Subject: Folding farm drone for granules and spray

Hello,

We supply rice and grain growers whose fields are often too wet for a tractor. We need a folding drone with four rotors, a granule spreader and two spray atomizers. We expect to sell 20,000 a year.

It must carry 25 kg of fertiliser or seed, and the hopper should hold at least 35 litres. Sacks often contain caked lumps, and these must not choke it. The pilot wants to see what is left in the hopper to within 1 kg.

Two people lift it off a pickup, so with battery and empty hopper it may weigh 40 kg at most. Folded, it must fit a space 1.2 m by 1.2 m and 1.0 m high. In flight trim, with rotors turning, it must fit a 3.5 m square pad.

Our charging stations take one battery, which you must use: 52.2 V, 13 Ah, 6 kg, body 264 x 110 x 272 mm. It stands upright, with blade contacts underneath, a guide groove in each end and a locking peg on its right. On one charge the drone must be able to hover for four minutes with a full hopper and still have a fifth of the charge left.

Customers also own our spray tank. It brings its own pumps and feeds two 8 mm hoses at 1 bar. Changing between hopper and tank must need no tools.

The drone must refuse to take off if an arm is not locked. It works at 0 to 40 °C in dust, rain and fertiliser, and is hosed down every evening.

Our aim is a works cost of 4,000 euros without the battery. How and where the parts are made is up to you.

Regards,
Product manager, farm equipment

---

**What it has to lift**

I specify 32 kg with battery and empty hopper. My piece-by-piece estimate with wiring is nearer 37 kg, so I size for 62 kg at take-off. Hover then takes 62 x 9.81 / 4 = 152 N per rotor. I estimate 240 N per rotor at 2,000 rpm, or 1.6 times the weight. For a hard landing I take three times the weight: 456 N per leg.

**Design decisions**

1. **Rotors of 1,372 mm.** The battery holds 52.2 x 13 = 679 Wh, of which 543 Wh may be used. Loaded hover at 57 kg takes 6.3 kW, which gives 5.2 minutes. At 62 kg it takes about 7.1 kW, which gives 4.6.
   - Rotors of 1.0 m would need about 6.3 x 1.37 = 8.6 kW and last 3.8 minutes.
   - Rotors of 1.6 m would push front and rear motors 0.23 m further apart. At the same sweep the front arms grow by 0.25 m, and the folded length passes 1.2 m.

2. **A frame on two levels.** A level nose box stands 575 mm up. Two rails fall from it at 16° to a tail box that rises at 10°. Folded, the rear arms pass below the front ones.
   - On a level frame, each front pod's neck would come to rest on the rear hinge. Both lie about 263 mm from the centre line.
   - Arms that fold downward fail too: they are 740 mm long and would hang from 575 mm.

3. **Aluminium body, carbon arms.** The rails are 30 x 60 x 2 box. At full thrust each carries 480 N x 0.67 m / 2 = 161 N m. That is under 40 MPa across the load-cell holes. Carbon would gain little here, and the cost aim rules it out. The arm tubes are carbon, 45 x 41: 275 g each against 480 g in aluminium. At the sleeve's mouth, 240 N x 0.662 m / 2,780 mm³ gives 57 MPa.

4. **A hook that closes each arm.** A screwed collar can look shut when half tight. A sprung hook is either home or not, and an inductive sensor reads its tip.
   - The arm turns on a 10 mm shoulder screw in two flanged bushes.
   - The back of the lug that it grips is an arc about the hook's pin, so load cannot open it. An index plunger is the second lock.
   - Two set screws take up play.

5. **Direct-drive motors.** Hover needs about 9.4 N m, and full speed about 15. The motor gives 12 continuously and 20 at peak. Unloaded it reaches 48 x 52.2 = 2,500 rpm. A gearbox would add wear and sealing in dust. Two sealed 6002 bearings carry each rotor, and the lower one takes the thrust.

6. **Blades of glass-filled nylon.** A carbon-filled grade is about twice as stiff but dearer, and there are 160,000 blades a year. The cost aim decides for glass. The section is shaped so that air loads twist it little. Blades swing on 10 mm screws, so they straighten in flight and stow along the arms.

7. **The hopper stands through the frame.** With the frame above it, the height would be 870 mm to the lid, plus 33 for half the box, plus 120 to the rotor's top. That is 1.02 m, too high, and the mouth would be covered. Of HDPE, its wide upper part holds about 22 litres (0.13 m² x 0.17 m) and the funnel below it another 19 (0.074 m² x 0.26 m), without counting the neck.

8. **A lump must pass everywhere or nowhere.** The screen has a 12 mm mesh, and the slot at the throat is 20 mm wide. A finger turning at 20 rpm breaks bridges; its 1.5 N m gives 29 N at 52 mm. A three-port gate meters the flow. Part shut, its ports are narrower than the mesh and can catch a lump, so its control must get a clearing stroke. Its servo gives 1.6 x 5 = 8 N m through the gears, against an estimated need of 3.

9. **The hopper is weighed whole.** It rests on four 30 kg load cells. Four thumb screws hold it, with their collars loose in 14 mm eyes so that they carry no weight.

10. **Battery behind the hopper.** It drops onto its contacts between two acetal guides, and a flat spring snaps over its peg.

11. **Spray under the rear motors.** Each atomizer hangs on a 151 mm stalk. The hoses run inside the rear arms and end at valved couplings under the tail, ready for the tank.

12. **Sealed boards, not sealed covers.** Under the hoods, three boards are potted in trays. The flight controller is varnished, because its barometer must breathe. The spreader's board is neither potted nor varnished in the model; it must be. The hoods are only fairings.

13. **Cables through the arms.** Each arm has two 6 mm² leads for 50 A, with slack coiled in the tube for folding. One need is missed: the model has no arm fuses. One that opened would drop the aircraft, but so would the short. The controllers limit the motors' current; against a short in a lead there is only the battery's fuse, which must pass 4 x 50 = 200 A and could let a 6 mm² lead burn. Before release, each arm's plus lead must get a fuse that passes the controller's peak and opens before the lead burns. Its rating has to be worked out from that peak and from how fast the lead heats, and room has to be found for it at the distribution board.

14. **Two bent hoops as landing gear.** They are 25 x 1.5 tube. Taken as a plain cantilever, the front leg sees 456 N x 0.145 m / 614 mm³ = 108 MPa.

**How 20,000 a year are made**

- Rails and beams: sawn and drilled in jigs. Braces: sawn.
- Roots, latches, seats: sawn from extrusions, so the section carries the shape.
- Decks, cradle, blade plates: stamped.
- Sleeves, pods, motor housings, leg sockets, spider: die-cast with draft; only fits and holes are machined.
- Blades, three of the four board trays, arm clips, spreader housing: moulded in PA6-GF30. Hoods, rim and lid: moulded in ASA.
- Hopper: blow-moulded. Its wall varies near the outlet, so everything there mates on the outside.
- Shafts: turned stainless.
- Bought: battery, motor kits, bearings, carbon tubes, servo, gear motors, load cells, radars, camera, antennas, fittings.

**Assembly and service**

1. Bolt rails and beams to the floor decks; rivet on stringers and arm clips; set in the arm roots and close the frame with the top decks, the nose radar already screwed to its own.
2. Fit cradle, battery socket, load cells and seats.
3. Bolt on the landing gear, then the remaining sensors and the boards.
4. Hang the arms; fit latches, controllers and atomizers; thread harnesses and hoses; close the pods with the motors.
5. Fit the hoods.
6. Build the spreader onto the hopper and lower both into the frame.
7. Fit rotors by hand of rotation, then the battery.

For service, the hopper is lifted out with the spreader, which then comes off with three thumb screws. Each hood is held by two or four screws. When folding, the rear arms go first.

**Check against the brief**

- 25 kg payload: to be tested; estimated thrust is 1.6 times the weight.
- 35 litres: met, more than 40.
- Lumps: to be tested.
- Contents to 1 kg: to be tested.
- 40 kg: not shown; the 37 kg estimate leaves only 3 kg, so the first drone has to be weighed.
- Folded space: met, about 1.03 x 1.02 x 0.87 m of 1.2 x 1.2 x 1.0 m.
- 3.5 m pad: met, 3.05 x 2.81 m.
- Four minutes: to be tested; worked out as 4.6 to 5.2.
- Given battery: the 264 mm body fits the 276 mm cradle; grooves, peg and contacts are drawn to assumed sizes, so I need your drawing.
- Change without tools: met on the aircraft's side, with four thumb screws, one cable plug and two hose couplings, whose other halves go on the tank's hoses. The tank's fit on the hopper's seats is to be tested.
- Two 8 mm hoses at 1 bar: the aircraft's hoses to the pods are 8 mm too; the flow through the drip valves has to be worked out.
- Locked arms: each hook has a sensor; the take-off interlock is to be tested.
- Temperature, dust, rain, fertiliser and hosing: to be tested.
- Cost: not costed; the parts must be priced before release. Aluminium frame, glass-filled blades, castings and mouldings serve it.

Weak spots that stay open:

- The blade needs a whirl test, also for the weld line behind its eye. Its 6.2 mm crest is thick to mould, so first shots are cut open to look for voids.
- Front and rear rotor tips pass about 60 mm apart; the arms' flexing must be worked out.
- Folded, the front tubes clear the stowed rear blades by only about 3 mm; a pad or strap must keep them apart on the road.
- The spreader's shaft ends 55 mm above the ground, which is little in stubble; the legs must grow, and the folded height leaves 130 mm.
- A hard landing on two legs, nose or tail first, may bend them: at 912 N a leg sees 216 MPa, near the 240 or so of 6061-T6. A thicker wall has to be worked out, and a drop test must show the limit.
- There is no wired stop button; the remote stops the motors. If its link fails for one second on the ground, the flight controller must stop them by itself; this isn't in the model yet, and has to be added and tested before release.

design.py (build123d, millimetres) builds the pieces and their assembly, and ends with product, the parts list, where each made piece names the folder of its shop programs. Its other words: bodies: what moves as one, the first standing still; joins: how the copies of a body hold; joints: a tree, each at 0 in the pose drawn; stops: copies that meet at the end of a range; couples: gears, screws, belts and cables; springs: their two ends; order: each copy with the way it comes from, and how far; show: about six seconds of the product at work; limbs: a latch, tab or flap that bends as part of its piece; carries: the load of its use; yearly: how many are made in a year; spec: the ratings, loads, sizes and flows of such a product; drives: what moves each axis; tools: tool points with their payload; balances: it walks, flies, swims or balances; harnesses: wires and cables with their ends, holds and runs, cut to length. Part 1 of 5:

FILE: design.py
"""Folding farm quadcopter with granule spreader and two atomizers. The nose points to +y."""

import math
from typing import NamedTuple

from build123d import *


# Frame: a level nose box and a rising tail box, joined by two sloping rails. In a box's own frame y runs outward from the mitre.
MITRE_Y, MITRE_Z = 300, 575
RAIL_SLOPE, TAIL_TILT = 16, 10
RAIL_L, RAIL_X = 496, 155
BOX_W, BOX_H, BOX_WALL, BOX_R = 30, 60, 2, 2.5  # section of rails and cross beams
BEAM_L, BEAM_BOLT_X, NOSE_BEAM_Y, TAIL_BEAM_Y = 190, 75, 27, 98
DECK_T, BEND_R, TAB_L, TAB_W, TAB_R = 3, 12, 56, 28, 3
TAB_BOLTS, MITRE_GAP = (20, 44), 3  # from the mitre
KNEE_BOSSES, KNEE_TOE, KNEE_BOSS_R, KNEE_WEB, PILLAR_AT = [(163, 17), (178, 34)], (166.5, 7.5), 6, 4, (161.5, 15)  # posts between the decks at their bends
STRINGER_X, STRINGER_Y, STRINGER_L, STRINGER_LEG, STRINGER_T, STRINGER_RIVETS = 46, 109, 194, 15, 2, (-90, -74, 0, 90)  # under the nose's tongue
RIVET_D, RIVET_HOLE, RIVET_HEAD, RIVET_RIM, RIVET_CROWN, RIVET_BULB, RIVET_MANDREL = 4, 4.1, 8.4, 0.59, 1.7, 5.8, 2.45
DECK_Z = BOX_H / 2 + DECK_T
NOSE_TOP = [(169, 12, 2), (182, 24, 6), (182, 58, 6), (158, 104, 6), (70, 112, 10)]  # right half, from the tab outward
NOSE_FLOOR = [(169, 12, 2), (182, 24, 6), (182, 58, 6), (158, 104, 6), (120, 112, 10), (56, 228, 10)]
TAIL_TOP = [(169, 12, 2), (246, 54, 6), (246, 86, 6), (212, 126, 6), (160, 116, 10)]
TAIL_FLOOR = [(169, 0, 2), (226, 24, 10), (246, 54, 6), (246, 86, 6), (212, 126, 6), (150, 132, 10), (118, 196, 10)]
NOSE_EDGE, TAIL_EDGE = 12, 82  # the decks' edges between the tabs
TAIL_GROMMET_AT, NOSE_GROMMET_AT, GROMMET_HOLE, BULKHEAD_HOLE = (64, 127), (94, 62), 20, 12.3
PAYLOAD_SOCKET_AT, CLINCH_HOLE, HOOD_NUT_HOLE, KEY_HOLE = (-94, 62), 8.7, 5.4, 11
TIE_SPAN, TAIL_FLOOR_TIES, TAIL_TOP_TIES, NOSE_TOP_TIES, NOSE_FLOOR_TIES = 14, [(143, 123), (157, 123)], [(140, 100)], [(143, 19)], [(88, 104), (120, 68)]  # bridges for cable ties
RAIL_MOUNTS, DECK_MOUNT, MOUNT_H = [(147, -245), (147, -170)], (92, 20), 3.2

# Arms. In an arm's own frame x runs outward from the hinge's stop face.
NOSE_HINGE, NOSE_SWEEP, NOSE_FOLD = (180, 80), 27, 115
TAIL_HINGE, TAIL_SWEEP, TAIL_FOLD = (238, 108), 37, 127
ARM_L, TUBE_D, TUBE_WALL, TUBE_END = 740, 45, 2, 78  # the tube ends 78 short of the rotor's axis
PIN_Y, PIN_D, PIN_L, KNUCKLE_R = -42, 10, 80, 11
BUSH_D, BUSH_L, BUSH_FLANGE_D, BUSH_FLANGE_T = 12, 10, 18, 1
ROOT_FACE_T, ROOT_WALL, ROOT_BOSS_R, ROOT_LUG_Y = 7, 6, 7, 42.5
ROOT_BOSSES = [(-24, -30), (-62, -20), (-86, -6), (-22, 24)]
WINDOW_D, SIDE_WINDOW_D, SIDE_WINDOW_Z = 34, 20, 17  # cable ways
SENSOR_X, SENSOR_Z, SENSOR_PAD_Y, SENSOR_GAP = -12, 13, 31, 0.5  # it faces the tip of the shut hook
SLEEVE_L, SLEEVE_R, SLEEVE_FLANGE_T, GLUE_GAP = 78, 27, 6, 0.1
CUFF_L = 30
TUBE_PIN_X, TUBE_PIN_L = 24, 6  # clocks the tube in its sleeve
FORK_IN, FORK_OUT, EAR_R, FORK_CUTTER = 31.2, 39.9, 12, 12  # half widths over the ears
FORK_CUT_X, FORK_CUT_Y = 13, -33
LATCH_PIVOT, LATCH_W, LATCH_PIN_D, LATCH_PIN_L, LATCH_OPEN = (14, 38.5), 32, 4, 45, 22
HOOK_TIP_Y, HEEL_Y = 35, 31  # the heel is the latch's stop on the sleeve's ribs
PLUNGER_AT, PLUNGER_D, PLUNGER_TRAVEL = (24, 46.5), 4, 4  # the second lock, under the arm
SPRING_X, SPRING_D, SPRING_Y, SPRING_L = 32, 9, 28.5, 18
STOP_GAP, STOP_SCREWS = 0.5, [(36, 19.4), (36, -19.4)]  # these are set until the latch shuts without play
ARM_CLIP_X, ARM_CLIP_W, ARM_CLIP_T, ARM_CLIP_FOOT_T, ARM_CLIP_RIVET, ARM_CLIP_OPEN = 200, 20, 2.8, 3.5, 13, 5  # holds the folded arm's tube
STOCK = 0.5  # on cast faces that are machined
CORNER_R = 1  # inside corners of mouldings

# Motor pods, about the point where the rotor's axis meets the arm's.
POD_R, POD_NECK_W, POD_BACK, POD_TOP, POD_BOTTOM, POD_WALL, CASE_WALL = 68, 64, 142, 26, 33, 2, 1.6
HUMP_FRONT, HUMP_TOP, FIN_H = 69, 48, 6
SADDLES, POD_SLIT, POD_NIP = (-128, -88), 0.8, 0.25  # the lugs meet when the saddles have nipped the tube
BULKHEAD_X, POD_GROMMET, GASKET_T, HOSE_EXIT = -54, (16, 11), 1, (-67, 16)  # the drum is sealed off from the neck; hole and bore; place and width
PEG_X, PEG_D = -108, 8  # clocks the pod on its tube
POD_LUGS = [*((x, s * 39) for x in SADDLES for s in (1, -1)), (43, 61.5), (43, -61.5)]
FED_LUG, CORED_LUGS, POD_PAD_Z = POD_LUGS[2], POD_LUGS[:2] + POD_LUGS[3:], POD_NIP - POD_SLIT / 2  # the mount is cast through a lug near its middle
LUG_W, MOUNT_LUG_H, CASE_LUG_H = 13, 8, 8
BASE_R, BASE_T, BASE_BOSS_H, BASE_PILOT_D, BASE_PILOT_H, BASE_PCD = 54, 4, 4, 40, 2, 56
LEAD_HOLE, LEAD_HOLE_D, LEAD_SLEEVE_D, LEAD_SLEEVE_Z, LEAD_BUSH_L = (39, 0), 16, 12, 20, 6
STATOR_D, STATOR_H, STATOR_BORE, STATOR_Z, STATOR_SEAT, SLOTS, MAGNETS = 100, 33, 40, 34.5, 38, 36, 42
RING_D, RING_BORE, RING_Z, RING_H = 116, 101.2, 32, 39
SHAFT_D, SHAFT_HEAD_D, SHAFT_HEAD_H = 15, 20, 3.5
BEARING_6002, BEARING_608 = (15, 32, 9, 20.4), (8, 22, 7, 12.5)  # bore, outside, width, outside of the inner ring
MOTOR_SPACER_L = 25
LOWER_BEARING_Z = POD_TOP - BASE_PILOT_H
UPPER_BEARING_Z = LOWER_BEARING_Z + BEARING_6002[2] + MOTOR_SPACER_L
BASE_TOP = UPPER_BEARING_Z + BEARING_6002[2]
BELL_R, BELL_TOP, HUB_D, HUB_Z, HUB_PCD, VENTS = 61, 78, 47, 87, 33, 6
PLATE_T, PLATE_W, PIVOT_X = 4, 46, 43
BLADE_EYE_R, BLADE_ROOT_T, BLADE_WASHER_T = 19, 15, 1.5
BLADE_BOLT_L = 25  # the shoulder ends inside the lower plate, so the lock nut sets the blade's friction
BLADE_GAP = BLADE_ROOT_T + 2 * BLADE_WASHER_T
BLADE_Z = HUB_Z + PLATE_T + BLADE_GAP / 2
# From the pivot: chord, pitch, thickness, rise, leading edge, fineness. An oval shank grows into the aerofoil; the broad tip is swept back and droops.
BLADE = [(0, 33, 0, 13.4, 0, 16.5, 0.6), (25, 37, 0, 13.4, 0, 17.5, 0.7), (52, 47, 5, 12, 0, 21, 1), (86, 68, 12.5, 9.6, 1, 26.5, 1.7), (130, 84, 15.5, 7.5, 3, 31.5, 2.3), (200, 90, 15.5, 6.2, 7, 34, 2.5), (300, 88, 14.5, 6.2, 12.5, 32, 4),
         (420, 84, 12, 6.2, 19.5, 30, 4.5), (520, 82, 9.5, 6.2, 25, 28, 4.5), (580, 82, 8, 5.8, 27, 28, 4.5), (608, 72, 7.5, 4.8, 25, 18, 4.5), (628, 52, 7, 3.2, 21, -2, 3.5), (643, 26, 7, 2, 16, -28, 3)]
BLADE_CAMBER, BLADE_REFLEX = 0.22, 0.9  # the camber line turns up again before the trailing edge, so that the air does not twist the blade
BLADE_FLUTES, FLUTE_W, FLUTE_SKIN = [((16.5, -12), (115, -9.5)), ((20.5, -4), (160, 4)), ((20.5, 4), (185, 15.5)), ((16.5, 11.5), (175, 24.5))], 5, 3.8  # they core the shank from below
REAR_POD_ROLL = 8  # about the tube, so that the rotor leans only along its arm
ROTOR_ANGLES = (114, 32, 130, 144)  # front right, front left, rear left, rear right

# Atomizers, in the rear pods' frames.
STALK_X, STALK_D, STALK_WALL, STALK_L, STALK_SCREW_Y, STALK_HOLE_D, FLANGE_T = 8, 20, 1.5, 151, 22, 12, 4
HOSE_X, HOSE_D, HOSE_BORE, HOSE_CLAMP_W = 34, 15, 9, 6  # the hose is stretched over 10 mm barbs
CAP_H, ATOMIZER_R, ATOMIZER_H, TRAY_H, ATOMIZER_DISC_R, VALVE_BOSS_H = 9, 25, 48, 8, 38, 12
ATOMIZER_DISC_Z = -TRAY_H - 8

# Landing gear: each hoop lies in a leaning plane. Its corners are y, z.
HOOP_D, HOOP_WALL, HOOP_R, HOOP_X, HOOP_LEAN = 25, 1.5, 65, 238, 10
ARCH_Z, SKID_Z = 142.5, HOOP_D / 2
HOOP = [(339, 542), (545, SKID_Z), (360, SKID_Z), (230, ARCH_Z), (-75, ARCH_Z), (-205, SKID_Z), (-380, SKID_Z), (-224, 413)]
LEG_GAP, SOCKET_L, SOCKET_R, SOCKET_FLANGE_T, LEG_PIN_AT = 14, 56, 17, 6, 38
TAIL_SOCKET_BOLTS = [KNEE_BOSSES[0], (163, 76)]
BRACE_D, BRACE_WALL, BRACE_DROP, INSERT_L = 22, 1, 34, 20
SADDLE_WEB, SADDLE_LIP, SADDLE_SOCKET_L = 2.5, 5, 20

# Hoods, in the boxes' frames. Guide ribs of the right half run from the seam (x, y) to the crown (x, y, how full the flank is, how full the shoulder).
HOOD_WALL, TAIL_HOOD_WALL, HOOD_DRAFT, HOOD_SEAM, HOOD_RINGS, SCREW_SEAT_D = 2, 2.5, 4, 0.2, 16, 9
TAIL_SEAM_PLANE, NOSE_SEAM_PLANE = (-50, 10), (0, 0)  # height at the mitre, slope
TAIL_SEAM = [(90, -26), (176, -26), (206, -4), (258, 40), (260, 84), (216, 144), (194, 196), (160, 244), (90, 258), (60, 262), (50, 263), (40, 263), (20, 264)]
TAIL_HOOD = [(80, -12, 0.85, 0.5), (136, -12, 0.85, 0.5), (146, -8, 0.72, 0.3), (146, 20, 0.62, 0.25), (138, 52, 0.62, 0.25), (128, 84, 0.6, 0.3), (118, 100, 0.55, 0.4), (102, 108, 0.45, 0.45),
             (68, 112, 0.42, 0.45), (50, 112, 0.42, 0.45), (45, 112, 0.42, 0.45), (38, 104, 0.36, 0.25), (20, 104, 0.36, 0.25)]
TAIL_BELLY = [(30, 70, 0.25, 0.1), (46, 70, 0.25, 0.1), (54, 80, 0.2, 0.1), (56, 96, 0.16, 0.1), (58, 120, 0.16, 0.1), (60, 145, 0.24, 0.1), (62, 165, 0.3, 0.12), (60, 180, 0.3, 0.15),
              (48, 184, 0.3, 0.2), (36, 184, 0.3, 0.2), (28, 184, 0.3, 0.2), (20, 184, 0.3, 0.2), (10, 184, 0.3, 0.2)]
NOSE_SEAM = [(80, -26), (172, -26), (192, -10), (194, 44), (178, 110), (168, 166), (138, 230), (72, 259), (30, 260)]
NOSE_HOOD = [(30, 0, 0.92, 0.5), (56, 0, 0.6, 0.2), (62, 12, 0.55, 0.15), (62, 50, 0.55, 0.15), (60, 84, 0.55, 0.15), (58, 112, 0.52, 0.15), (50, 130, 0.48, 0.15), (30, 136, 0.42, 0.2), (12, 136, 0.42, 0.2)]
NOSE_BELLY = [(30, 20, 0.9, 0.6), (70, 20, 0.9, 0.6), (90, 30, 0.9, 0.6), (90, 60, 0.9, 0.6), (86, 110, 0.9, 0.6), (76, 160, 0.8, 0.5), (62, 200, 0.7, 0.4), (40, 212, 0.7, 0.4), (16, 212, 0.7, 0.4)]
TAIL_HOOD_CROWN, TAIL_BELLY_CROWN, NOSE_HOOD_CROWN, NOSE_BELLY_CROWN = (125, -TAIL_TILT), (-110, 0), (136, 0), (-60, 0)
SOFT_CREASE, FIRM_CREASE = 2, 3  # how firmly the flanks turn into the shoulders
ARM_WINDOW = (-58, 66, 43, 12, -42)  # in the arm's frame: from the hinge's side to the latch's, half height, corner radius, inner end
LONG_STANDOFF, MIDDLE_STANDOFF, SHORT_STANDOFF, STANDOFF_STUD, STANDOFF_THREAD = 75, 50, 20, 6, 8  # under the hoods' screws
TAIL_HOOD_SCREWS, TAIL_BELLY_SCREWS = {(160, 33): LONG_STANDOFF, (170, 104): MIDDLE_STANDOFF}, {(116, 153): MIDDLE_STANDOFF}
NOSE_HOOD_SCREWS, NOSE_BELLY_SCREWS = {(104, 88): LONG_STANDOFF}, {(92, 134): SHORT_STANDOFF}

# Battery and its cradle.
BATTERY_W, BATTERY_T, BATTERY_H, BATTERY_Y, BATTERY_Z = 264, 110, 272, -190, 284
CRADLE_T, CRADLE_R, CRADLE_TOP, CRADLE_L = 2, 3, 196, 120
CRADLE_BOLTS = [(-463, 16), (-463, -16)]  # along and above the rail's middle line
GUIDE_W, GUIDE_T, GUIDE_L, GUIDE_Y, GUIDE_Z, GUIDE_SCREWS = 20, 14, 160, -16, 10, (15, 95)
SOCKET_SEAT_H, SOCKET_SEAT_WALL, SOCKET_H, SOCKET_SCREW_X = 18, 4, 22, 48
LEAF_W, LEAF_T, LEAF_ENDS, LEAF_OPEN, PACK_PEG_AT, PACK_PEG_D = 32, 0.8, (138, 292), 4, (44, 255), 13  # the battery's catch

# Hopper. Rows are z, middle y, width, length, corner radius.
HOPPER_Y, HOPPER_WALL, MOUTH_Z, MOUTH_W, MOUTH_R, THROAT_D = 45, 2.2, 854, 296, 52, 128.5
SPREADER_Y, SPREADER_Z, SPREADER_R = 25, 190, 95
HOPPER_UPPER = [(520, HOPPER_Y, 400, 340, 55), (750, HOPPER_Y, 400, 340, 55), (804, HOPPER_Y, MOUTH_W + 1.6, MOUTH_W + 1.6, MOUTH_R + 0.8), (MOUTH_Z, HOPPER_Y, MOUTH_W, MOUTH_W, MOUTH_R)]
HOPPER_LOWER = [(SPREADER_Z, SPREADER_Y, 190, 190, 95), (235, SPREADER_Y, 196, 196, 96), (320, HOPPER_Y, 246, 302, 45), (690, HOPPER_Y, 262, 314, 40)]
SEAM_W, SEAM_H, SEAM_ENDS = 3, 0.4, (630, 742)
SEATS, SEAT_H, SEAT_L, SEAT_SHIFT, SEAT_BASE, SEAT_TOP, NOTCH_H = (-119, -363), 35, 68, 13, 32, 30, 16  # places along the rails
SEAT_WALL, SEAT_PORT_Y, SEAT_PORT_Z, SEAT_PORT_SPAN = 2.5, -3.5, 12, 36  # wall and screw ports of the seat's section
CHEEK_T, CHEEK_EYE, CHEEK_EYE_D, CROWN = 2, (9, 41), 14, 3  # a thumb screw's collar lies loose in the eye, so the weighing stays true
RIVET_NUT_D, RIVET_NUT_HEAD = 9, 1.5
CELL_L, CELL_W, CELL_H, CELL_BOLTS, CELL_SCREWS = 72, 22, 24, (36, 51), (-6, 6)
RIM_H, RIM_T, RIM_SCREW_Z, SCREEN_Z = 28, 2.5, -19, -7
SCREEN_MESH, SCREEN_WIRE = 12, 1  # what passes it also passes the throat's slot
LID_H, LID_WALL, LID_HINGE, LID_LUG_X, LID_LUG_T, LID_OPEN = 11, 2, (162, 7), 70, 4.5, 210.9  # open, the lid lies on the nose hood
CATCH_W, CATCH_SCREW_X, CATCH_T = 92, 34, 2

# Spreader, from the hopper's underside.
WALL, SPIDER_T, FLOOR_Z, GATE_GAP = 2.5, 2, -48, 7
SPIDER_BOSS_Z, SHROUD_R, NECK_SCREW_Z, NECK_EARS, NECK_EAR_T = -9, 22.1, 14, (0, 90, 180), 3
SPREADER_BOLT_R, SPREADER_BOLTS = 85, (90, 210, 330)
CONTROL_W, CONTROL_BACK = 136, 152
PORT_R, PORT_ANGLE, PORTS, GATE_R, GATE_TRAVEL = (26, 68), 38, (30, 150, 270), 77, 45
MODULE, PINION_TEETH, GATE_TEETH, SECTOR_TEETH, SECTOR_T = 2, 20, 100, 16, 3.4
SERVO_Y, SERVO_SEAT = -MODULE * (PINION_TEETH + GATE_TEETH) / 2, -39.4
SERVO_HOLES = [(x, y) for x in (-34.85, 14.65) for y in (-5, 5)]  # standard servo case
SEAL_Z, SEAL_H, DISC_SPACER_L, BOSS_D = -45, 7, 40, 29
DISC_HUB_Z = SEAL_Z - 2 * BEARING_608[2] - DISC_SPACER_L
DISC_R, DISC_HUB_L, VANES, GUARD_R, GUARD_Z = 105, 24, 6, 114, -101
COUPLING_Z, COUPLING_D, COUPLING_HUB_L, COUPLING_SCREW_Z, GEAR_MOTOR_PCD, CAP_SCREW_X = -24, 20, 10, 8, 35, 34
STIRRER_MOTOR_Z, STIRRER_MOTOR_L, STIRRER_MOTOR_PCD, STIRRER_HUB, STIRRER_Z, STIRRER_D = 168, 68, 22, (14, 173, 207), 200, 6  # the hub's diameter, foot and top

# Boards: width, length, place on the deck, ears of the board's tray
BOARD_T, POWER_BOARD_T, BOARD_INSET, BOARD_PEG_X, STANDOFF_H = 1.6, 2, 4.5, 61, 15
TRAY_WALL, TRAY_FLOOR, TRAY_EAR_Z, TRAY_RIM, POTTING_TOP = 1.5, -2.5, 6, 8, 6  # from the board's underside
POWER_BOARD, RADIO_BOARD = (200, 78, (0, 176), [(107, 0), (30, -46)]), (92, 56, (0, 131), [(53, -15), (53, 22)])
FLIGHT_BOARD, PAYLOAD_BOARD = (120, 72, (0, 153), [(69, -24), (69, 24)]), (140, 42, (0, 57), [(77, -11), (77, 15)])
DRIVER_BOARD, DRIVER_POST_H = (44, 50, (42, -123)), 8
ESC_R, ESC_FLAT, ESC_Z, ESC_SCREWS = 56, 49, -24.5, [(x, s * y) for x, y in ((-42, 24), (41, 26)) for s in (1, -1)]
TERMINALS, ARM_TERMINAL_X, ARM_TERMINAL_YS = [(20, -14), (-20, -14)], 90, ((-29, -12), (12, 29))  # plus, then minus
PRESS_PINS, PRESS_PIN_HOLE = [(2.54 * i, 2.54 * j) for i in range(-4, 5) for j in range(-4, 5)], 1.5  # of each battery terminal
SATELLITE_SOCKET_AT, LINK_SOCKET_AT, VIDEO_SOCKET_AT, COAX_SOCKET_H = (53, 8), (-37, 13), (37, -1), 8.1  # SMA
LINK_MODULE, LINK_MODULE_AT, HEAT_PLATE_T = (30, 26, POTTING_TOP - BOARD_T), (0, 10), 1.5  # the module's lid stays bare of resin
BAROMETER_AT, BAROMETER_VENT, FLIGHT_BOSS_Z, TRAY_DRAINS = (13, -24), (8, 10, 3), -6, [(44, 28), (44, -28)]  # the flight controller is coated, as its sensors bear no resin
ESC_INLETS, PHASE_PITCH, PHASE_Y = [(-10, 2), (-7, 17)], 22, -12
PAD_AT, PAD_SIZE = (0, -36), (60, 14, 3)
REAR_RADAR_Y, NOSE_RADAR_Y, CAMERA_Y, SENSOR_SCREW_X = 180, 96, 214, 20
REAR_RADAR_W, REAR_RADAR_H, REAR_RADAR_BACK, REAR_RADAR_BROW = 108, 142, 16, 42  # from the deck; its face shows below the belly cover's brow
WHIP_L, WHIP_LEAN, WHIP_SPLAY = 178, 52, 45
LINK_ANTENNA_AT, HOSE_COUPLING_AT = (216, 36), (122, 124)  # the spray tank, which brings its own pumps, is coupled here when it takes the hopper's place

TAP_DRILL = {3: 2.5, 4: 3.3, 5: 4.2, 6: 5, 8: 6.8, 10: 8.5}
PITCH = {3: 0.5, 4: 0.7, 5: 0.8, 6: 1, 8: 1.25, 10: 1.5}
CLEAR = {3: 3.4, 4: 4.5, 5: 5.5, 6: 6.6}
UP, DOWN = (0, 0, 1), (0, 0, -1)
SIDES = (1, -1)
ON_FLOOR = (Align.CENTER, Align.CENTER, Align.MIN)


def sin(degrees):
    return math.sin(math.radians(degrees))


def cos(degrees):
    return math.cos(math.radians(degrees))


def tan(degrees):
    return math.tan(math.radians(degrees))


def polar(r, angle):
    return r * cos(angle), r * sin(angle)


def circle_of(d, count, first=0):
    return [polar(d / 2, first + k * 360 / count) for k in range(count)]


def both_sides(spots):
    return [(s * x, *rest) for x, *rest in spots for s in SIDES]


def point(frame, *xyz):
    return (frame * Pos(*xyz)).position


def way(frame, *xyz):
    return point(frame, *xyz) - frame.position


# Frames that place the groups.
FLIP = Rot(180, 0, 0)
NOSE = Pos(0, MITRE_Y, MITRE_Z)
RAILS = NOSE * Rot(RAIL_SLOPE, 0, 0)
TAIL = Pos(point(RAILS, 0, -RAIL_L, 0)) * Rot(-TAIL_TILT, 0, 0) * Rot(0, 0, 180)
NOSE_BEND, TAIL_BEND = RAIL_SLOPE, -RAIL_SLOPE - TAIL_TILT


def arm_in_box(hinge, sweep, side):
    return Pos(side * hinge[0], hinge[1], 0) * Rot(0, 0, 90 - side * (90 - sweep))


def root_bosses(hinge, sweep):
    return [tuple(point(arm_in_box(hinge, sweep, 1), x, y, 0))[:2] for x, y in ROOT_BOSSES]


NOSE_BOSSES, TAIL_BOSSES = root_bosses(NOSE_HINGE, NOSE_SWEEP), root_bosses(TAIL_HINGE, TAIL_SWEEP)
NOSE_SOCKET_BOLTS = [NOSE_BOSSES[0], NOSE_BOSSES[2]]
ARMS = [box * arm_in_box(hinge, sweep, s) for box, hinge, sweep in ((NOSE, NOSE_HINGE, NOSE_SWEEP), (TAIL, TAIL_HINGE, TAIL_SWEEP)) for s in SIDES]
FOLDS = [arm * FLIP if k % 2 else arm for k, arm in enumerate(ARMS)]  # one hinge serves both hands, turned over
POD_ROLLS = (0, 0, -REAR_POD_ROLL, REAR_POD_ROLL)
PODS = [arm * Pos(ARM_L, 0, 0) * Rot(roll, 0, 0) for arm, roll in zip(ARMS, POD_ROLLS)]
FOLD_ANGLES = (NOSE_FOLD, NOSE_FOLD, TAIL_FOLD, TAIL_FOLD)
FOLDED_TUBES = [point(fold * Pos(0, PIN_Y, 0) * Rot(0, 0, -angle), ARM_CLIP_X, -PIN_Y, 0) for fold, angle in zip(FOLDS, FOLD_ANGLES)]
ARM_CLIPS = [Plane(at, x_dir=(at.X, 0, 0), z_dir=Vector(at.X, 0, 0).cross(way(arm, *UP))).location for at, arm in zip(FOLDED_TUBES, ARMS)]  # x outward, y up
ARM_CLIP_FEET = [(RAIL_X + BOX_W / 2 - abs(at.X), -Plane(RAILS).to_local_coords(at).Z / cos(bend)) for at, bend in zip(FOLDED_TUBES, (NOSE_BEND, NOSE_BEND, TAIL_BEND, TAIL_BEND))]
ARM_CLIP_RIVETS = [clip * Pos(*foot, s * ARM_CLIP_RIVET) * Rot(0, 90, 0) for clip, foot in zip(ARM_CLIPS, ARM_CLIP_FEET) for s in SIDES]
ROTORS = [pod * Rot(0, 0, angle) for pod, angle in zip(PODS, ROTOR_ANGLES)]
PIVOTS = [rotor * Rot(0, 0, turn) * Pos(PIVOT_X, 0, 0) for rotor in ROTORS for turn in (0, 180)]
STALKS = [pod * Pos(STALK_X, 0, -POD_BOTTOM) for pod in PODS[2:]]
ATOMIZER_DROP = FLANGE_T + STALK_L + CAP_H + ATOMIZER_H
ATOMIZERS = [stalk * Pos(0, 0, -ATOMIZER_DROP) for stalk in STALKS]
HOOPS = [Pos(s * HOOP_X, 0, 0) * Rot(0, -s * HOOP_LEAN, 0) for s in SIDES]
BRACE_Z, BRACE_YS = ARCH_Z - BRACE_DROP, (HOOP[3][0] + BRACE_DROP, HOOP[4][0] - BRACE_DROP)
BRACE_X = HOOP_X - BRACE_Z * tan(HOOP_LEAN)
BRACE_END = HOOP_D / 2 + SADDLE_WEB + 1.5  # from the hoop's middle
CELLS = [RAILS * Pos(s * RAIL_X, y, BOX_H / 2) for y in SEATS for s in SIDES]
BATTERY = Pos(0, BATTERY_Y, BATTERY_Z)
SOCKET_SEAT = Pos(point(TAIL, 0, TAIL_BEAM_Y, DECK_Z))
POWER_SOCKET = SOCKET_SEAT * Pos(0, 0, SOCKET_SEAT_H)
MOUTH = Pos(0, HOPPER_Y, MOUTH_Z)
SPREADER = Pos(0, SPREADER_Y, SPREADER_Z)
SERVO = SPREADER * Pos(0, SERVO_Y, SERVO_SEAT + 2.5) * FLIP


class Drilled(NamedTuple):
    """A drilled hole; depth runs to the drill's tip."""

    at: tuple
    along: tuple
    d: float
    depth: float
    tap: float = 0
    tap_depth: float = 0
    ream: float = 0
    countersink: float = 0
    pitch: float = 0


def tapped(at, along, m, thread):
    return Drilled(at, along, TAP_DRILL[m], round(thread + 2 * PITCH[m] + 0.3 * TAP_DRILL[m], 1), m, thread)


def rounded(corners, plane=Plane.XY):
    """A face through corners (u, v), or (u, v, radius) where they are rounded."""
    with BuildSketch(plane) as sketch:
        Polygon(*[c[:2] for c in corners], align=None)
        for u, v, r in (c for c in corners if len(c) > 2):
            fillet(sketch.vertices().sort_by_distance((u, v, 0))[0], r)
    return sketch.sketch


def oblong(x0, x1, y0, y1, *radius):
    return [(x0, y0, *radius), (x1, y0, *radius), (x1, y1, *radius), (x0, y1, *radius)]


def slot(a, b, width, plane=Plane.XY):
    a, b = Vector(a), Vector(b)
    with BuildSketch(plane) as sketch:
        SlotCenterPoint((a + b) / 2, b, width)
    return sketch.sketch


def level(z):
    return Plane.XY.offset(z)


def slab(corners, z0, z1, draft=0.0, mode=Mode.ADD):
    """Extrudes an outline from z0 to z1, narrowing by the draft."""
    extrude(rounded(corners, level(z0)), abs(z1 - z0), dir=UP if z1 > z0 else DOWN, taper=draft, mode=mode)


def rib(a, b, width, z0, z1, draft=1.0, mode=Mode.ADD):
    """A round-ended rib from a to b, as wide as given at z0."""
    loft([slot(a, b, width, level(z0)), slot(a, b, width - 2 * abs(z1 - z0) * tan(draft), level(z1))], mode=mode)


def posts(spots, d, z0, z1, draft=0.0, mode=Mode.ADD):
    """Round bosses or holes, d across at z0 and narrowing toward z1 by the draft."""
    h, planes = abs(z1 - z0), [Plane((x, y, z0), z_dir=(0, 0, z1 - z0)) for x, y in spots]
    add([Solid.make_cone(d / 2, d / 2 - h * tan(draft), h, p) if draft else Solid.make_cylinder(d / 2, h, p) for p in planes], mode=mode)


def holes(spots, d, z0, z1, draft=0.0):
    posts(spots, d, z0, z1, draft, Mode.SUBTRACT)


def turned(corners, mode=Mode.ADD):
    """Revolves corners (r, z) about Z."""
    revolve(rounded(corners, Plane.XZ), Axis.Z, mode=mode)


def drill(drilled):
    for h in drilled:
        r = h.d / 2
        wide, full = (h.tap or h.ream or h.d) / 2, h.depth - r / tan(59)
        reach = h.tap_depth or full - 0.5
        mouth = [(h.countersink / 2 + 0.5, -0.5), (wide, h.countersink / 2 - wide)] if h.countersink else [(wide, -0.5)]
        corners = [(0, -0.5), *mouth, *([(wide, reach), (r, reach)] if wide > r else []), (r, full), (0, h.depth)]
        add(Plane(h.at, z_dir=h.along) * Solid.revolve(rounded(corners, Plane.XZ).face(), 360, Axis.Z), mode=Mode.SUBTRACT)


def with_holes(blank, drilled):
    with BuildPart() as piece:
        add(blank)
        drill(drilled)
    return piece.part


def barrel(z, y, w, l, r):
    """A rounded rectangle whose sides are crowned, for stiffness and draft."""
    k, a, b = tan(CROWN / 2), w / 2 - r, l / 2 - r
    cx, cy = (a - k * b) / (1 - k * k), (b - k * a) / (1 - k * k)
    centres = [Vector(cx, y + cy, z), Vector(-cx, y + cy, z), Vector(-cx, y - cy, z), Vector(cx, y - cy, z)]
    middles = [(0, y + l / 2, z), (-w / 2, y, z), (0, y - l / 2, z), (w / 2, y, z)]
    edges = []
    for q, c in enumerate(centres):
        arc = [c + Vector(polar(r, 90 * q + t)) for t in (CROWN, 45, 90 - CROWN)]
        edges += [Edge.make_three_point_arc(*arc), Edge.make_three_point_arc(arc[2], middles[q], centres[(q + 1) % 4] + Vector(polar(r, 90 * q + 90 + CROWN)))]
    return Face(Wire(edges))


CENTRE = [(0, 0)]


# ---- Frame ----

TAB_YS = [*(-t for t in TAB_BOLTS), *(t - RAIL_L for t in TAB_BOLTS)]
RAIL_HOLES = [*(Drilled((0, y, BOX_H / 2), DOWN, CLINCH_HOLE, BOX_H + 4) for y in TAB_YS),
              *(Drilled((0, seat + bolt, s * BOX_H / 2), (0, 0, -s), d, 7) for seat in SEATS for bolt in CELL_BOLTS for s, d in zip(SIDES, (CLEAR[6], KEY_HOLE))),
              *(Drilled((BOX_W / 2, y, z), (-1, 0, 0), CLINCH_HOLE, BOX_W + 4) for y, z in CRADLE_BOLTS),
              *(Drilled(tuple(point(Pos(-RAIL_X, 0, 0) * RAILS.inverse() * at, 0, 0, 0)), (-1, 0, 0), RIVET_HOLE, BOX_W + 3) for at in ARM_CLIP_RIVETS if at.position.X > 0)]
RAIL_ENDS, RAIL_MITRES = (MITRE_GAP - RAIL_L, -MITRE_GAP), (TAIL_BEND / 2, -NOSE_BEND / 2)
STRINGER_SPOTS = both_sides([(STRINGER_X, STRINGER_Y + y) for y in STRINGER_RIVETS])  # the first four go into the cross beam
BEAM_HOLES = [*(Drilled((0, s * BEAM_BOLT_X, BOX_H / 2), DOWN, CLINCH_HOLE, BOX_H + 4) for s in SIDES), *(Drilled((y - NOSE_BEAM_Y, x, -BOX_H / 2), UP, RIVET_HOLE, 5) for x, y in STRINGER_SPOTS[:4]),
              *(Drilled((BOX_W / 2, y, 0), (-1, 0, 0), 32, BOX_W + 12) for y in (-44, 0, 44))]


def box_tube(y0, y1, drilled):
    with BuildPart() as tube:
        with BuildSketch(Plane.XZ.offset(-y1)):
            RectangleRounded(BOX_W, BOX_H, BOX_R)
            RectangleRounded(BOX_W - 2 * BOX_WALL, BOX_H - 2 * BOX_WALL, BOX_R - BOX_WALL, mode=Mode.SUBTRACT)
        extrude(amount=y1 - y0)
        drill(drilled)
    return tube.part


def make_side_rail():
    """Mitred, so that its webs back the decks' tabs right up to their bends."""
    with BuildPart() as rail:
        add(box_tube(-RAIL_L - BOX_H, BOX_H, RAIL_HOLES))
        for y, mitre, keep in zip(RAIL_ENDS, RAIL_MITRES, (Keep.TOP, Keep.BOTTOM)):
            split(bisect_by=Plane((0, y, 0), z_dir=(0, *polar(1, mitre))), keep=keep)
    return rail.part


def make_cross_beam():
    return box_tube(-BEAM_L / 2, BEAM_L / 2, BEAM_HOLES)


def knee_section():
    with BuildSketch() as section:
        for a, b in ((KNEE_TOE, KNEE_BOSSES[0]), KNEE_BOSSES):
            add(slot(a, b, KNEE_WEB))
        with Locations(*KNEE_BOSSES):
            Circle(KNEE_BOSS_R)
        offset(amount=1.5)
        offset(amount=-1.5)
    return section.face()


KNEE_THREADS = [tapped((*at, s * BOX_H / 2), (0, 0, -s), 6, 15) for s in SIDES for at in KNEE_BOSSES]


def make_knee_post():
    """Carries the rail's web on into the tail box, and props the decks where their bends press them together."""
    with BuildPart() as post:
        extrude(knee_section(), BOX_H / 2, both=True)
        drill(KNEE_THREADS)
    return post.part


def stringer_section():
    x, leg, t = -8.5, STRINGER_LEG, STRINGER_T
    return rounded([(x, 0), (x, -leg), (x + t, -leg), (x + t, -t), (x + leg, -t), (x + leg, 0)]).face()


STRINGER_HOLES = [Drilled((0, 0, z), (0, -1, 0), RIVET_HOLE, 5) for z in sorted({s * z for z in STRINGER_RIVETS for s in SIDES})]


def make_nose_stringer():
    with BuildPart() as stringer:
        extrude(stringer_section(), STRINGER_L / 2, both=True)
        drill(STRINGER_HOLES)
    return stringer.part


def board_holes(board, placed=True):
    w, l, (x, y) = board[:3]
    return [(x * placed + sx * min(w / 2 - BOARD_INSET, BOARD_PEG_X), y * placed + sy * (l / 2 - BOARD_INSET)) for sx in SIDES for sy in SIDES]


def tray_ears(board, placed=True):
    (x, y), ears = board[2:]
    return [(x * placed + u, y * placed + v) for u, v in both_sides(ears)]


def bridges(ties):
    return both_sides(sorted({(x + s * TIE_SPAN / 2, y) for x, y in ties for s in SIDES}))


class Deck(NamedTuple):
    """A plate of a box: side 1 lies on top. Its two tabs bend onto the rails. punched: {diameter: spots}; threads: {size: spots}."""

    corners: list
    edge: float
    side: int
    bend: float
    punched: dict
    threads: dict

    @property
    def radius(self):
        """Of the bend, on the face that lies toward the rail."""
        return BEND_R if self.side * self.bend > 0 else BEND_R + DECK_T

    @property
    def bend_start(self):
        return self.radius * tan(abs(self.bend) / 2) - self.side * BOX_H / 2 * tan(self.bend / 2)

    def outline(self, tab_end, *radius):
        half = [(RAIL_X - TAB_W / 2, self.edge, 4), (RAIL_X - TAB_W / 2, tab_end, *radius), (RAIL_X + TAB_W / 2, tab_end, *radius), *self.corners]
        return half + [(-x, *rest) for x, *rest in reversed(half)]


NOSE_TOP_DECK = Deck(NOSE_TOP, NOSE_EDGE, 1, NOSE_BEND,
                     {CLEAR[6]: both_sides([(BEAM_BOLT_X, NOSE_BEAM_Y), *NOSE_BOSSES, PILLAR_AT]), CLEAR[4]: both_sides([(SENSOR_SCREW_X, NOSE_RADAR_Y)]) + bridges(NOSE_TOP_TIES), GROMMET_HOLE: both_sides([NOSE_GROMMET_AT]),
                      HOOD_NUT_HOLE: both_sides(NOSE_HOOD_SCREWS)}, {3: tray_ears(PAYLOAD_BOARD)})
NOSE_FLOOR_DECK = Deck(NOSE_FLOOR, NOSE_EDGE, -1, NOSE_BEND,
                       {CLEAR[6]: both_sides([(BEAM_BOLT_X, NOSE_BEAM_Y), *NOSE_SOCKET_BOLTS, NOSE_BOSSES[3], PILLAR_AT]), CLEAR[4]: both_sides([(SENSOR_SCREW_X, CAMERA_Y)]) + bridges(NOSE_FLOOR_TIES), BULKHEAD_HOLE: [PAYLOAD_SOCKET_AT],
                        HOOD_NUT_HOLE: both_sides(NOSE_BELLY_SCREWS), RIVET_HOLE: STRINGER_SPOTS, 60: [(0, 168)]}, {3: tray_ears(FLIGHT_BOARD)})
TAIL_TOP_DECK = Deck(TAIL_TOP, TAIL_EDGE, 1, TAIL_BEND, {CLEAR[6]: both_sides([(BEAM_BOLT_X, TAIL_BEAM_Y), *TAIL_BOSSES, *KNEE_BOSSES]), CLEAR[4]: bridges(TAIL_TOP_TIES), HOOD_NUT_HOLE: both_sides(TAIL_HOOD_SCREWS)}, {})
TAIL_FLOOR_BOSSES = [TAIL_BOSSES[k] for k in (0, 1, 3)]
TAIL_FLOOR_DECK = Deck(TAIL_FLOOR, TAIL_EDGE, -1, TAIL_BEND,
                       {CLEAR[6]: both_sides([(BEAM_BOLT_X, TAIL_BEAM_Y), *TAIL_FLOOR_BOSSES, LINK_ANTENNA_AT, KNEE_BOSSES[0]]), CLEAR[4]: both_sides([(SENSOR_SCREW_X, REAR_RADAR_Y)]) + bridges(TAIL_FLOOR_TIES),
                        CLINCH_HOLE: both_sides(TAIL_SOCKET_BOLTS[1:]), GROMMET_HOLE: both_sides([TAIL_GROMMET_AT]), BULKHEAD_HOLE: both_sides([HOSE_COUPLING_AT]), HOOD_NUT_HOLE: both_sides(TAIL_BELLY_SCREWS), 34: both_sides([(78, 168)])},
                       {3: tray_ears(POWER_BOARD) + tray_ears(RADIO_BOARD)})


def deck_plate(deck):
    inner, outer, start = deck.side * BOX_H / 2, deck.side * DECK_Z, deck.bend_start
    axis = Axis((0, start, inner - math.copysign(deck.radius, deck.bend)), (math.copysign(1, deck.bend), 0, 0))
    rail = Rot(deck.bend, 0, 0)
    with BuildPart() as plate:
        slab(deck.outline(start), inner, outer)
        for s in SIDES:
            section = rounded(oblong(s * RAIL_X - TAB_W / 2, s * RAIL_X + TAB_W / 2, inner, outer), Plane.XZ.offset(-start))
            revolve(section, axis, abs(deck.bend))
            tab = [(s * RAIL_X - TAB_W / 2, -start), (s * RAIL_X - TAB_W / 2, -TAB_L, TAB_R), (s * RAIL_X + TAB_W / 2, -TAB_L, TAB_R), (s * RAIL_X + TAB_W / 2, -start)]
            extrude(rounded(tab, Plane(rail).offset(inner)), DECK_T, dir=way(rail, 0, 0, deck.side))
            drill(Drilled(point(rail, s * RAIL_X, -t, outer), way(rail, 0, 0, -deck.side), CLEAR[6], 3 * DECK_T) for t in TAB_BOLTS)
        for d, spots in (*deck.punched.items(), *deck.threads.items()):
            holes(spots, d, inner, outer)
    return plate.part


def make_nose_top_deck():
    return deck_plate(NOSE_TOP_DECK)


def make_nose_floor_deck():
    return deck_plate(NOSE_FLOOR_DECK)


def make_tail_top_deck():
    return deck_plate(TAIL_TOP_DECK)


def make_tail_floor_deck():
    return deck_plate(TAIL_FLOOR_DECK)


CRADLE_X = RAIL_X - BOX_W / 2
CRADLE_HOLES = {CLEAR[6]: [tuple(point(BATTERY.inverse() * RAILS, 0, y, z))[1:] for y, z in CRADLE_BOLTS], CLEAR[4]: [(GUIDE_Y, GUIDE_Z + z) for z in GUIDE_SCREWS], 52: [(22, 42), (22, 104)], 44: [(-22, 160)]}
CRADLE_DRAINS, DRAIN_D = [(x, 0) for x in (-86, 0, 86)], 76


def make_battery_cradle():
    x, t, r = CRADLE_X, CRADLE_T, CRADLE_R
    with BuildPart() as cradle:
        extrude(rounded([(x, CRADLE_TOP), (x, -t, r + t), (-x, -t, r + t), (-x, CRADLE_TOP), (t - x, CRADLE_TOP), (t - x, 0, r), (x - t, 0, r), (x - t, CRADLE_TOP)], Plane.XZ), CRADLE_L / 2, both=True)
        fillet(cradle.edges().filter_by(Axis.X).group_by(Axis.Z)[-1], 6)
        with BuildSketch(Plane.YZ):
            for d, spots in CRADLE_HOLES.items():
                with Locations(*spots):
                    Circle(d / 2)
        extrude(amount=x, both=True, mode=Mode.SUBTRACT)
        holes(CRADLE_DRAINS, DRAIN_D, 0, -t)
    return cradle.part


LEAF_OUTLINE = oblong(PACK_PEG_AT[0] - LEAF_W / 2, PACK_PEG_AT[0] + LEAF_W / 2, *LEAF_ENDS, 8)
LEAF_HOLES = {CLEAR[6]: CRADLE_HOLES[CLEAR[6]], PACK_PEG_D + 1.5: [PACK_PEG_AT]}


def make_battery_catch():
    """A flat spring. Its eye snaps over the pack's peg; a thumb bends it off."""
    with BuildPart() as leaf:
        slab(LEAF_OUTLINE, 0, LEAF_T)
        for d, spots in LEAF_HOLES.items():
            holes(spots, d, 0, LEAF_T)
    return leaf.part


GUIDE_SECTION = [(0, -GUIDE_W / 2), (GUIDE_T - 2, -GUIDE_W / 2), (GUIDE_T, 2 - GUIDE_W / 2), (GUIDE_T, GUIDE_W / 2 - 2), (GUIDE_T - 2, GUIDE_W / 2), (0, GUIDE_W / 2)]
GUIDE_HOLES = [Drilled((0, 0, z), (1, 0, 0), 3.1, GUIDE_T + 2) for z in GUIDE_SCREWS]
GUIDE_LEAD_IN = 40


def make_battery_guide():
    with BuildPart() as guide:
        slab(GUIDE_SECTION, 0, GUIDE_L)
        split(bisect_by=Plane((0, 0, GUIDE_L), z_dir=(sin(GUIDE_LEAD_IN), 0, cos(GUIDE_LEAD_IN))), keep=Keep.BOTTOM)
        drill(GUIDE_HOLES)
    return guide.part


def wedge_section(base, top, height, slope, wall, ports=()):
    """A hollow profile in y, z with a sloping base and a level top."""
    (y, z), lean = polar(base / 2, slope), height * tan(slope)
    with BuildSketch() as section:
        Polygon((-y, -z), (y, z), (top / 2 - lean, height), (-top / 2 - lean, height), align=None)
        offset(amount=-wall, kind=Kind.INTERSECTION, mode=Mode.SUBTRACT)
        fillet(section.vertices(), 2)
        for port in ports:
            with Locations(port):
                Circle(3.8)
                Circle(1.65, mode=Mode.SUBTRACT)
    return section.face()


def wedge(section, length, drilled):
    with BuildPart() as piece:
        extrude(Plane.YZ * wedge_section(*section), length / 2, both=True)
        drill(drilled)
    return piece.part


def bolt_way(frame, x, y, reach, key_d, d):
    """A bolt's hole in a wedge's base, and the wider one for its head and key in the top."""
    return [Drilled(tuple(point(frame, x, y, reach + 5)), tuple(way(frame, *DOWN)), key_d, 17), Drilled(tuple(point(frame, x, y, 0)), tuple(way(frame, *UP)), d, 8)]


CHEEK_SCREWS = both_sides([(SEAT_PORT_SPAN / 2, 0)])
SEAT_SECTION = (SEAT_BASE, SEAT_TOP, SEAT_H, RAIL_SLOPE, SEAT_WALL, [(SEAT_PORT_Y + y, SEAT_PORT_Z) for y, _ in CHEEK_SCREWS])
SOCKET_SEAT_SECTION, SOCKET_SEAT_L = (30, 30, SOCKET_SEAT_H, -TAIL_TILT, SOCKET_SEAT_WALL), 170
SEAT_HOLES = [h for s in SIDES for y in CELL_SCREWS for h in bolt_way(Rot(RAIL_SLOPE, 0, 0), s * SEAT_SHIFT, y, SEAT_H, 9.5, CLEAR[5])]
SOCKET_SEAT_HOLES = [h for s in SIDES for h in (*bolt_way(Rot(-TAIL_TILT, 0, 0), s * BEAM_BOLT_X, 0, SOCKET_SEAT_H, KEY_HOLE, CLEAR[6]), tapped((s * SOCKET_SCREW_X, 0, SOCKET_SEAT_H), DOWN, 4, SOCKET_SEAT_WALL + 2))]


def make_hopper_seat():
    return wedge(SEAT_SECTION, SEAT_L, SEAT_HOLES)


CHEEK_OUTLINE = [(-24, -5.5, 4), (24, -5.5, 4), (CHEEK_EYE[0] + 12, CHEEK_EYE[1] + 12, 11), (CHEEK_EYE[0] - 11, CHEEK_EYE[1] + 12, 11), (-24, 4, 6)]
CHEEK_HOLES = {CLEAR[4]: CHEEK_SCREWS, CHEEK_EYE_D: [CHEEK_EYE]}


def make_seat_cheek():
    with BuildPart() as cheek_plate:
        slab(CHEEK_OUTLINE, 0, CHEEK_T)
        for d, spots in CHEEK_HOLES.items():
            holes(spots, d, 0, CHEEK_T)
    return cheek_plate.part


def make_socket_seat():
    return wedge(SOCKET_SEAT_SECTION, SOCKET_SEAT_L, SOCKET_SEAT_HOLES)


# ---- Landing gear ----

def hoop_corners():
    """The hoop's middle line in its own plane; the ends stop short of the decks."""
    corners = [Vector(0, y, z / cos(HOOP_LEAN)) for y, z in HOOP]
    for end, near in ((0, 1), (-1, -2)):
        corners[end] += (corners[near] - corners[end]).normalized() * LEG_GAP
    return corners


def leg_frame(end):
    """At one end of a hoop, z down along the leg."""
    corners = hoop_corners()[:: 1 if end == 0 else -1]
    return Plane(corners[0], x_dir=(1, 0, 0), z_dir=corners[1] - corners[0]).location * Pos(0, 0, -LEG_GAP)


HOOP_HOLES = [Drilled(tuple(point(leg_frame(end), HOOP_D / 2, 0, LEG_PIN_AT)), (-1, 0, 0), 5, HOOP_D + 4) for end in (0, -1)]


def make_landing_hoop():
    with BuildPart() as hoop:
        with BuildLine():
            path = FilletPolyline(*hoop_corners(), radius=HOOP_R)
        with BuildSketch(Plane(leg_frame(0)).offset(LEG_GAP)):
            Circle(HOOP_D / 2)
            Circle(HOOP_D / 2 - HOOP_WALL, mode=Mode.SUBTRACT)
        sweep(path=path)
        drill(HOOP_HOLES)
    return hoop.part


LEGS = [hoop * leg_frame(end) for end in (0, -1) for hoop in HOOPS]  # front right, front left, rear right, rear left
LEG_DECKS = [(NOSE, 1, NOSE_SOCKET_BOLTS), (NOSE, -1, NOSE_SOCKET_BOLTS), (TAIL, -1, TAIL_SOCKET_BOLTS), (TAIL, 1, TAIL_SOCKET_BOLTS)]
LEG_BORE = HOOP_D + 2 * GLUE_GAP


def socket_flange(k):
    """The deck's underside as leg k sees it, and the bolts on it."""
    box, side, bolts = LEG_DECKS[k]
    return Plane(LEGS[k].inverse() * box * Pos(0, 0, -DECK_Z)), [(side * x, y) for x, y in bolts]


def socket_holes(k):
    deck, bolts = socket_flange(k)
    return [*(Drilled(tuple(deck.from_local_coords(b)), tuple(-deck.z_dir), CLEAR[6], SOCKET_FLANGE_T + 3) for b in bolts), Drilled((SOCKET_R, 0, LEG_PIN_AT), (-1, 0, 0), 5, 2 * SOCKET_R + 3)]


def leg_socket_casting(k):
    deck, bolts = socket_flange(k)
    middle, rise = deck.to_local_coords(Vector(0, 0, 0)), SOCKET_FLANGE_T / -deck.z_dir.Z
    a, b = (Vector(bolt) for bolt in bolts)
    along = (b - a).normalized()
    across = Vector(-along.Y, along.X)

    def flange(inset, lift):
        end, wide, waist = 10 - inset, 9 - inset, 25 - inset
        corners = [a - along * end - across * wide, middle - across * waist, b + along * end - across * wide, b + along * end + across * wide, middle + across * waist, a - along * end + across * wide]
        return Pos(0, 0, lift) * rounded([(c.X, c.Y, r - inset) for c, r in zip(corners, (7, 20, 7, 7, 20, 7))], deck)

    with BuildPart() as socket:
        posts(CENTRE, 2 * SOCKET_R + 0.5, -LEG_GAP, SOCKET_L, 1)
        split(bisect_by=deck, keep=Keep.BOTTOM)
        loft([flange(0, 0), flange(0.4, rise)])
        holes(CENTRE, LEG_BORE - 0.6, SOCKET_L, LEG_GAP + STOCK, 1.2)
        holes(CENTRE, 20, LEG_GAP + STOCK, -LEG_GAP, 2)
    return socket.part

def leg_socket(k):
    with BuildPart() as socket:
        add(leg_socket_casting(k))
        turned([(0, LEG_GAP), (LEG_BORE / 2, LEG_GAP), (LEG_BORE / 2, SOCKET_L - 0.6), (LEG_BORE / 2 + 0.6, SOCKET_L), (0, SOCKET_L)], Mode.SUBTRACT)
        drill(socket_holes(k))
    return socket.part


def make_front_right_leg_socket():
    return leg_socket(0)


def make_front_left_leg_socket():
    return leg_socket(1)


def make_rear_right_leg_socket():
    return leg_socket(2)


def make_rear_left_leg_socket():
    return leg_socket(3)


def tube(d, bore, length):
    with BuildPart() as piece:
        with BuildSketch():
            Circle(d / 2)
            Circle(bore / 2, mode=Mode.SUBTRACT)
        extrude(amount=length)
    return piece.part


BRACE_L = round(2 * (BRACE_X - BRACE_END), 1)


def make_gear_brace():
    return tube(BRACE_D, BRACE_D - 2 * BRACE_WALL, BRACE_L)


def saddle_frame(side, y):
    """On the hoop's middle line: z along the brace, x up the arch's flank."""
    return Plane((side * BRACE_X, y, BRACE_Z), x_dir=(0, -math.copysign(1, y), 1), z_dir=(-side, 0, 0)).location


BRACE_SADDLES = [saddle_frame(s, y) for y in BRACE_YS for s in SIDES]
SADDLE_SKEW = math.degrees(math.atan(tan(HOOP_LEAN) * sin(45)))
HOOP_HOLES += [Drilled((HOOP_D / 2, y, BRACE_Z / cos(HOOP_LEAN)), (-1, 0, 0), 11, HOOP_D + 5) for y in BRACE_YS]  # wide, as the bolts slant either way


def hoop_room(r):
    return Rot(0, 90 - SADDLE_SKEW, 0) * Solid.make_cylinder(r, 60, level(-30))


def make_brace_saddle():
    top, r = BRACE_END + SADDLE_SOCKET_L, BRACE_D / 2
    with BuildPart() as socket:
        posts(CENTRE, BRACE_D + 0.6, top, 0, 0.6)
        add(hoop_room(HOOP_D / 2 + SADDLE_WEB), mode=Mode.SUBTRACT)
        slab(oblong(-1.2, 1.2, -r - 1, r + 1), 0, BRACE_END, 1, Mode.SUBTRACT)  # the brace stops on this rib
    with BuildPart() as saddle:
        posts(CENTRE, 28, top, SADDLE_LIP, 0.9)
        add([socket.part, hoop_room(HOOP_D / 2)], mode=Mode.SUBTRACT)
        holes(CENTRE, CLEAR[6], 0, top)
    return saddle.part


def make_brace_cap():
    with BuildPart() as cap:
        posts(CENTRE, 28, -SADDLE_LIP, -20, 2)
        add(hoop_room(HOOP_D / 2 + SADDLE_WEB), mode=Mode.INTERSECT)
        posts(CENTRE, 12, -SADDLE_LIP, -BRACE_END, 2)
        add(hoop_room(HOOP_D / 2), mode=Mode.SUBTRACT)
        holes(CENTRE, CLEAR[6], 0, -BRACE_END)
    return cap.part


# ---- Hoods ----

HOOD_LEVELS = [(k / HOOD_RINGS) ** 1.5 for k in range(HOOD_RINGS + 1)]  # of the loft's sections along the ribs, closer at the seam


class Hood(NamedTuple):
    """side 1 lies above the seam. openings draws what is cut out of it."""

    side: int
    seam: list
    seam_plane: tuple
    ribs: list
    crown_plane: tuple
    crease: int
    screws: dict
    openings: object
    wall: float = HOOD_WALL


def sloping(z, slope):
    return Plane((0, 0, z), x_dir=(1, 0, 0), z_dir=(0, -sin(slope), cos(slope)))


def hood_rim(hood):
    z, slope = hood.seam_plane
    return sloping(z + hood.side * HOOD_SEAM, slope)


def on_plane(plane, x, y):
    return Vector(x, y, plane.origin.Z - y * plane.z_dir.Y / plane.z_dir.Z)


def guide_rib(hood, seam, rib):
    """The four poles of an arch that leaves the seam with the draft and runs out into the crown."""
    (x, y, flank, shoulder), crown = rib, sloping(*hood.crown_plane)
    foot, top = on_plane(hood_rim(hood), *seam), on_plane(crown, x, y)
    rise, inward = flank * (top.Z - foot.Z), Vector(x - foot.X, y - foot.Y)
    lower = foot + Vector(0, 0, rise) + inward.normalized() * abs(rise) * tan(HOOD_DRAFT)
    upper = on_plane(crown, x - shoulder * inward.X, y - shoulder * inward.Y) - Vector(0, 0, hood.side * shoulder * inward.length * tan(HOOD_DRAFT))
    return foot, lower, upper, top


def fair_ring(guides):
    """A closed spline along the guides of its right half."""
    half = [(0, guides[0].Y, guides[0].Z), *map(tuple, guides), (0, guides[-1].Y, guides[-1].Z)]
    spans = len(half) - 3
    return Wire([Edge.make_bspline(poles, [0, 0, 0, *range(spans + 1), spans, spans, spans], 3) for poles in (half, [(-x, y, z) for x, y, z in reversed(half)])])


def hood_body(hood, inset=0.0):
    """The skin, lofted from the seam to the crown; or the room so much further in, which runs past the seam."""
    ribs = [guide_rib(hood, *pair) for pair in zip(hood.seam, hood.ribs)]
    beside = [[Vector(-p.X, p.Y, p.Z) for p in ribs[0]], *ribs, [Vector(-p.X, p.Y, p.Z) for p in ribs[-1]]]

    def arch_points(before, rib, after):
        def normal(k, leg):
            return ((after[k] - rib[k]).normalized() + (rib[k] - before[k]).normalized()).cross(leg).normalized() * hood.side

        def mitre(k):
            a, b = normal(k, rib[k] - rib[k - 1]), normal(k, rib[k + 1] - rib[k])
            return (a + b) / (1 + a.dot(b))

        flank = normal(0, Vector(0, 0, hood.side))
        outward = (flank + Vector(0, 0, flank.Y * tan(hood.seam_plane[1]) + hood.side / 2), mitre(1), mitre(2), sloping(*hood.crown_plane).z_dir * hood.side)
        foot, lower, upper, top = (pole - out * inset for pole, out in zip(rib, outward))
        poles, n = [foot, *hood.crease * [lower], upper, top], hood.crease + 2
        return [sum((pole * math.comb(n, j) * t**j * (1 - t) ** (n - j) for j, pole in enumerate(poles)), Vector()) for t in HOOD_LEVELS]

    return Solid.make_loft([fair_ring(guides) for guides in zip(*map(arch_points, beside, ribs, beside[2:]))])


def screw_seats(hood, inset=0.0):
    """Dimples that rest on the standoffs; the screws' heads fill them."""
    r = SCREW_SEAT_D / 2 + hood.wall - inset
    return [Solid.make_cone(r, r + 30 * tan(HOOD_DRAFT), 30, Plane((s * x, y, hood.side * (DECK_Z + length + inset)), x_dir=(s, 0, 0), z_dir=(0, 0, hood.side))) for (x, y), length in hood.screws.items() for s in SIDES]


def hood_room(hood):
    with BuildPart() as room:
        add(hood_body(hood, hood.wall))
        add(screw_seats(hood), mode=Mode.SUBTRACT)
    return room.part


def arch(plane, u0, u1, top, foot, radius, length):
    """An opening through a flank, which widens from its top toward its foot."""
    flare = abs(top - foot) * tan(HOOD_DRAFT)
    extrude(rounded([(u0 - flare, foot), (u1 + flare, foot), (u1, top, radius), (u0, top, radius)], plane), length, dir=plane.z_dir)


def arm_window(hinge, sweep, side):
    y0, y1, z, radius, x = ARM_WINDOW
    arch(Plane(arm_in_box(hinge, sweep, 1) * along_arm(x).location), y0, y1, side * z, -side * 70, radius, 90)


def across_box(y):
    return Plane((0, y, 0), x_dir=(-1, 0, 0), z_dir=(0, 1, 0))


def tail_hood_openings():
    with BuildPart() as openings:
        arm_window(TAIL_HINGE, TAIL_SWEEP, 1)
        arch(Plane.YZ.offset(222), 31, 70, ARM_WINDOW[2], -70, ARM_WINDOW[3], 50)  # the skirt ends square ahead of the hinge
        mirror(about=Plane.YZ)
        arch(across_box(-50), -173, 173, 58, -70, 8, 56)  # rails
        slab(oblong(-146, 146, -70, 100, 20), -70, 150, 2)  # battery
        slab(oblong(-53, 53, 40, 139, 16), -70, 150, 2)  # its connector's head
        slab(oblong(-160, 160, -80, 24, 14), -70, 150, 2)  # a thumb at its catch
    return openings.part


def tail_belly_openings():
    (x, y), (u, v) = HOSE_COUPLING_AT, LINK_ANTENNA_AT
    front = [(x - 26, 90, 8), (x - 18, y + 15, 16), (x + 18, y + 15, 16), (x + 26, 100, 10), (208, 100, 22), (212, v + 22, 6), (u + 12, v + 17, 10), (290, -12), (290, -60)]  # round coupling, leg and antenna
    with BuildPart() as openings:
        arm_window(TAIL_HINGE, TAIL_SWEEP, -1)
        posts([tuple(point(arm_in_box(TAIL_HINGE, TAIL_SWEEP, 1), 0, PIN_Y, 0))[:2]], 27, -20, -90, 2)  # hinge nut
        mirror(about=Plane.YZ)
        slab(front + [(-x, *rest) for x, *rest in reversed(front)], 0, -125, 2)
    return openings.part


def rear_radar_window():
    with BuildPart() as window:
        arch(across_box(REAR_RADAR_Y - REAR_RADAR_BACK - 2), -REAR_RADAR_W / 2 - 1.5, REAR_RADAR_W / 2 + 1.5, -DECK_Z - REAR_RADAR_BROW, -125, 5, 80)
    return window.part


def nose_hood_openings():
    with BuildPart() as openings:
        arm_window(NOSE_HINGE, NOSE_SWEEP, 1)
        posts([NOSE_BOSSES[1]], 54, 56, 150, 2)  # satellite antenna
        mirror(about=Plane.YZ)
        arch(across_box(-50), -173, 173, 48, -70, 8, 50)  # rails and the load cells' leads
        arch(across_box(215), -56, 56, 10, -70, 9, 70)  # camera
    return openings.part


def nose_belly_openings():
    with BuildPart() as openings:
        arm_window(NOSE_HINGE, NOSE_SWEEP, -1)
        mirror(about=Plane.YZ)
        slab(oblong(-230, 230, -60, 90), 10, -80, 2)  # it ends ahead of the legs
        arch(across_box(215), -56, 56, -32, 70, 9, 70)  # camera
    return openings.part


TAIL_HOOD_FORM = Hood(1, TAIL_SEAM, TAIL_SEAM_PLANE, TAIL_HOOD, TAIL_HOOD_CROWN, SOFT_CREASE, TAIL_HOOD_SCREWS, tail_hood_openings, TAIL_HOOD_WALL)
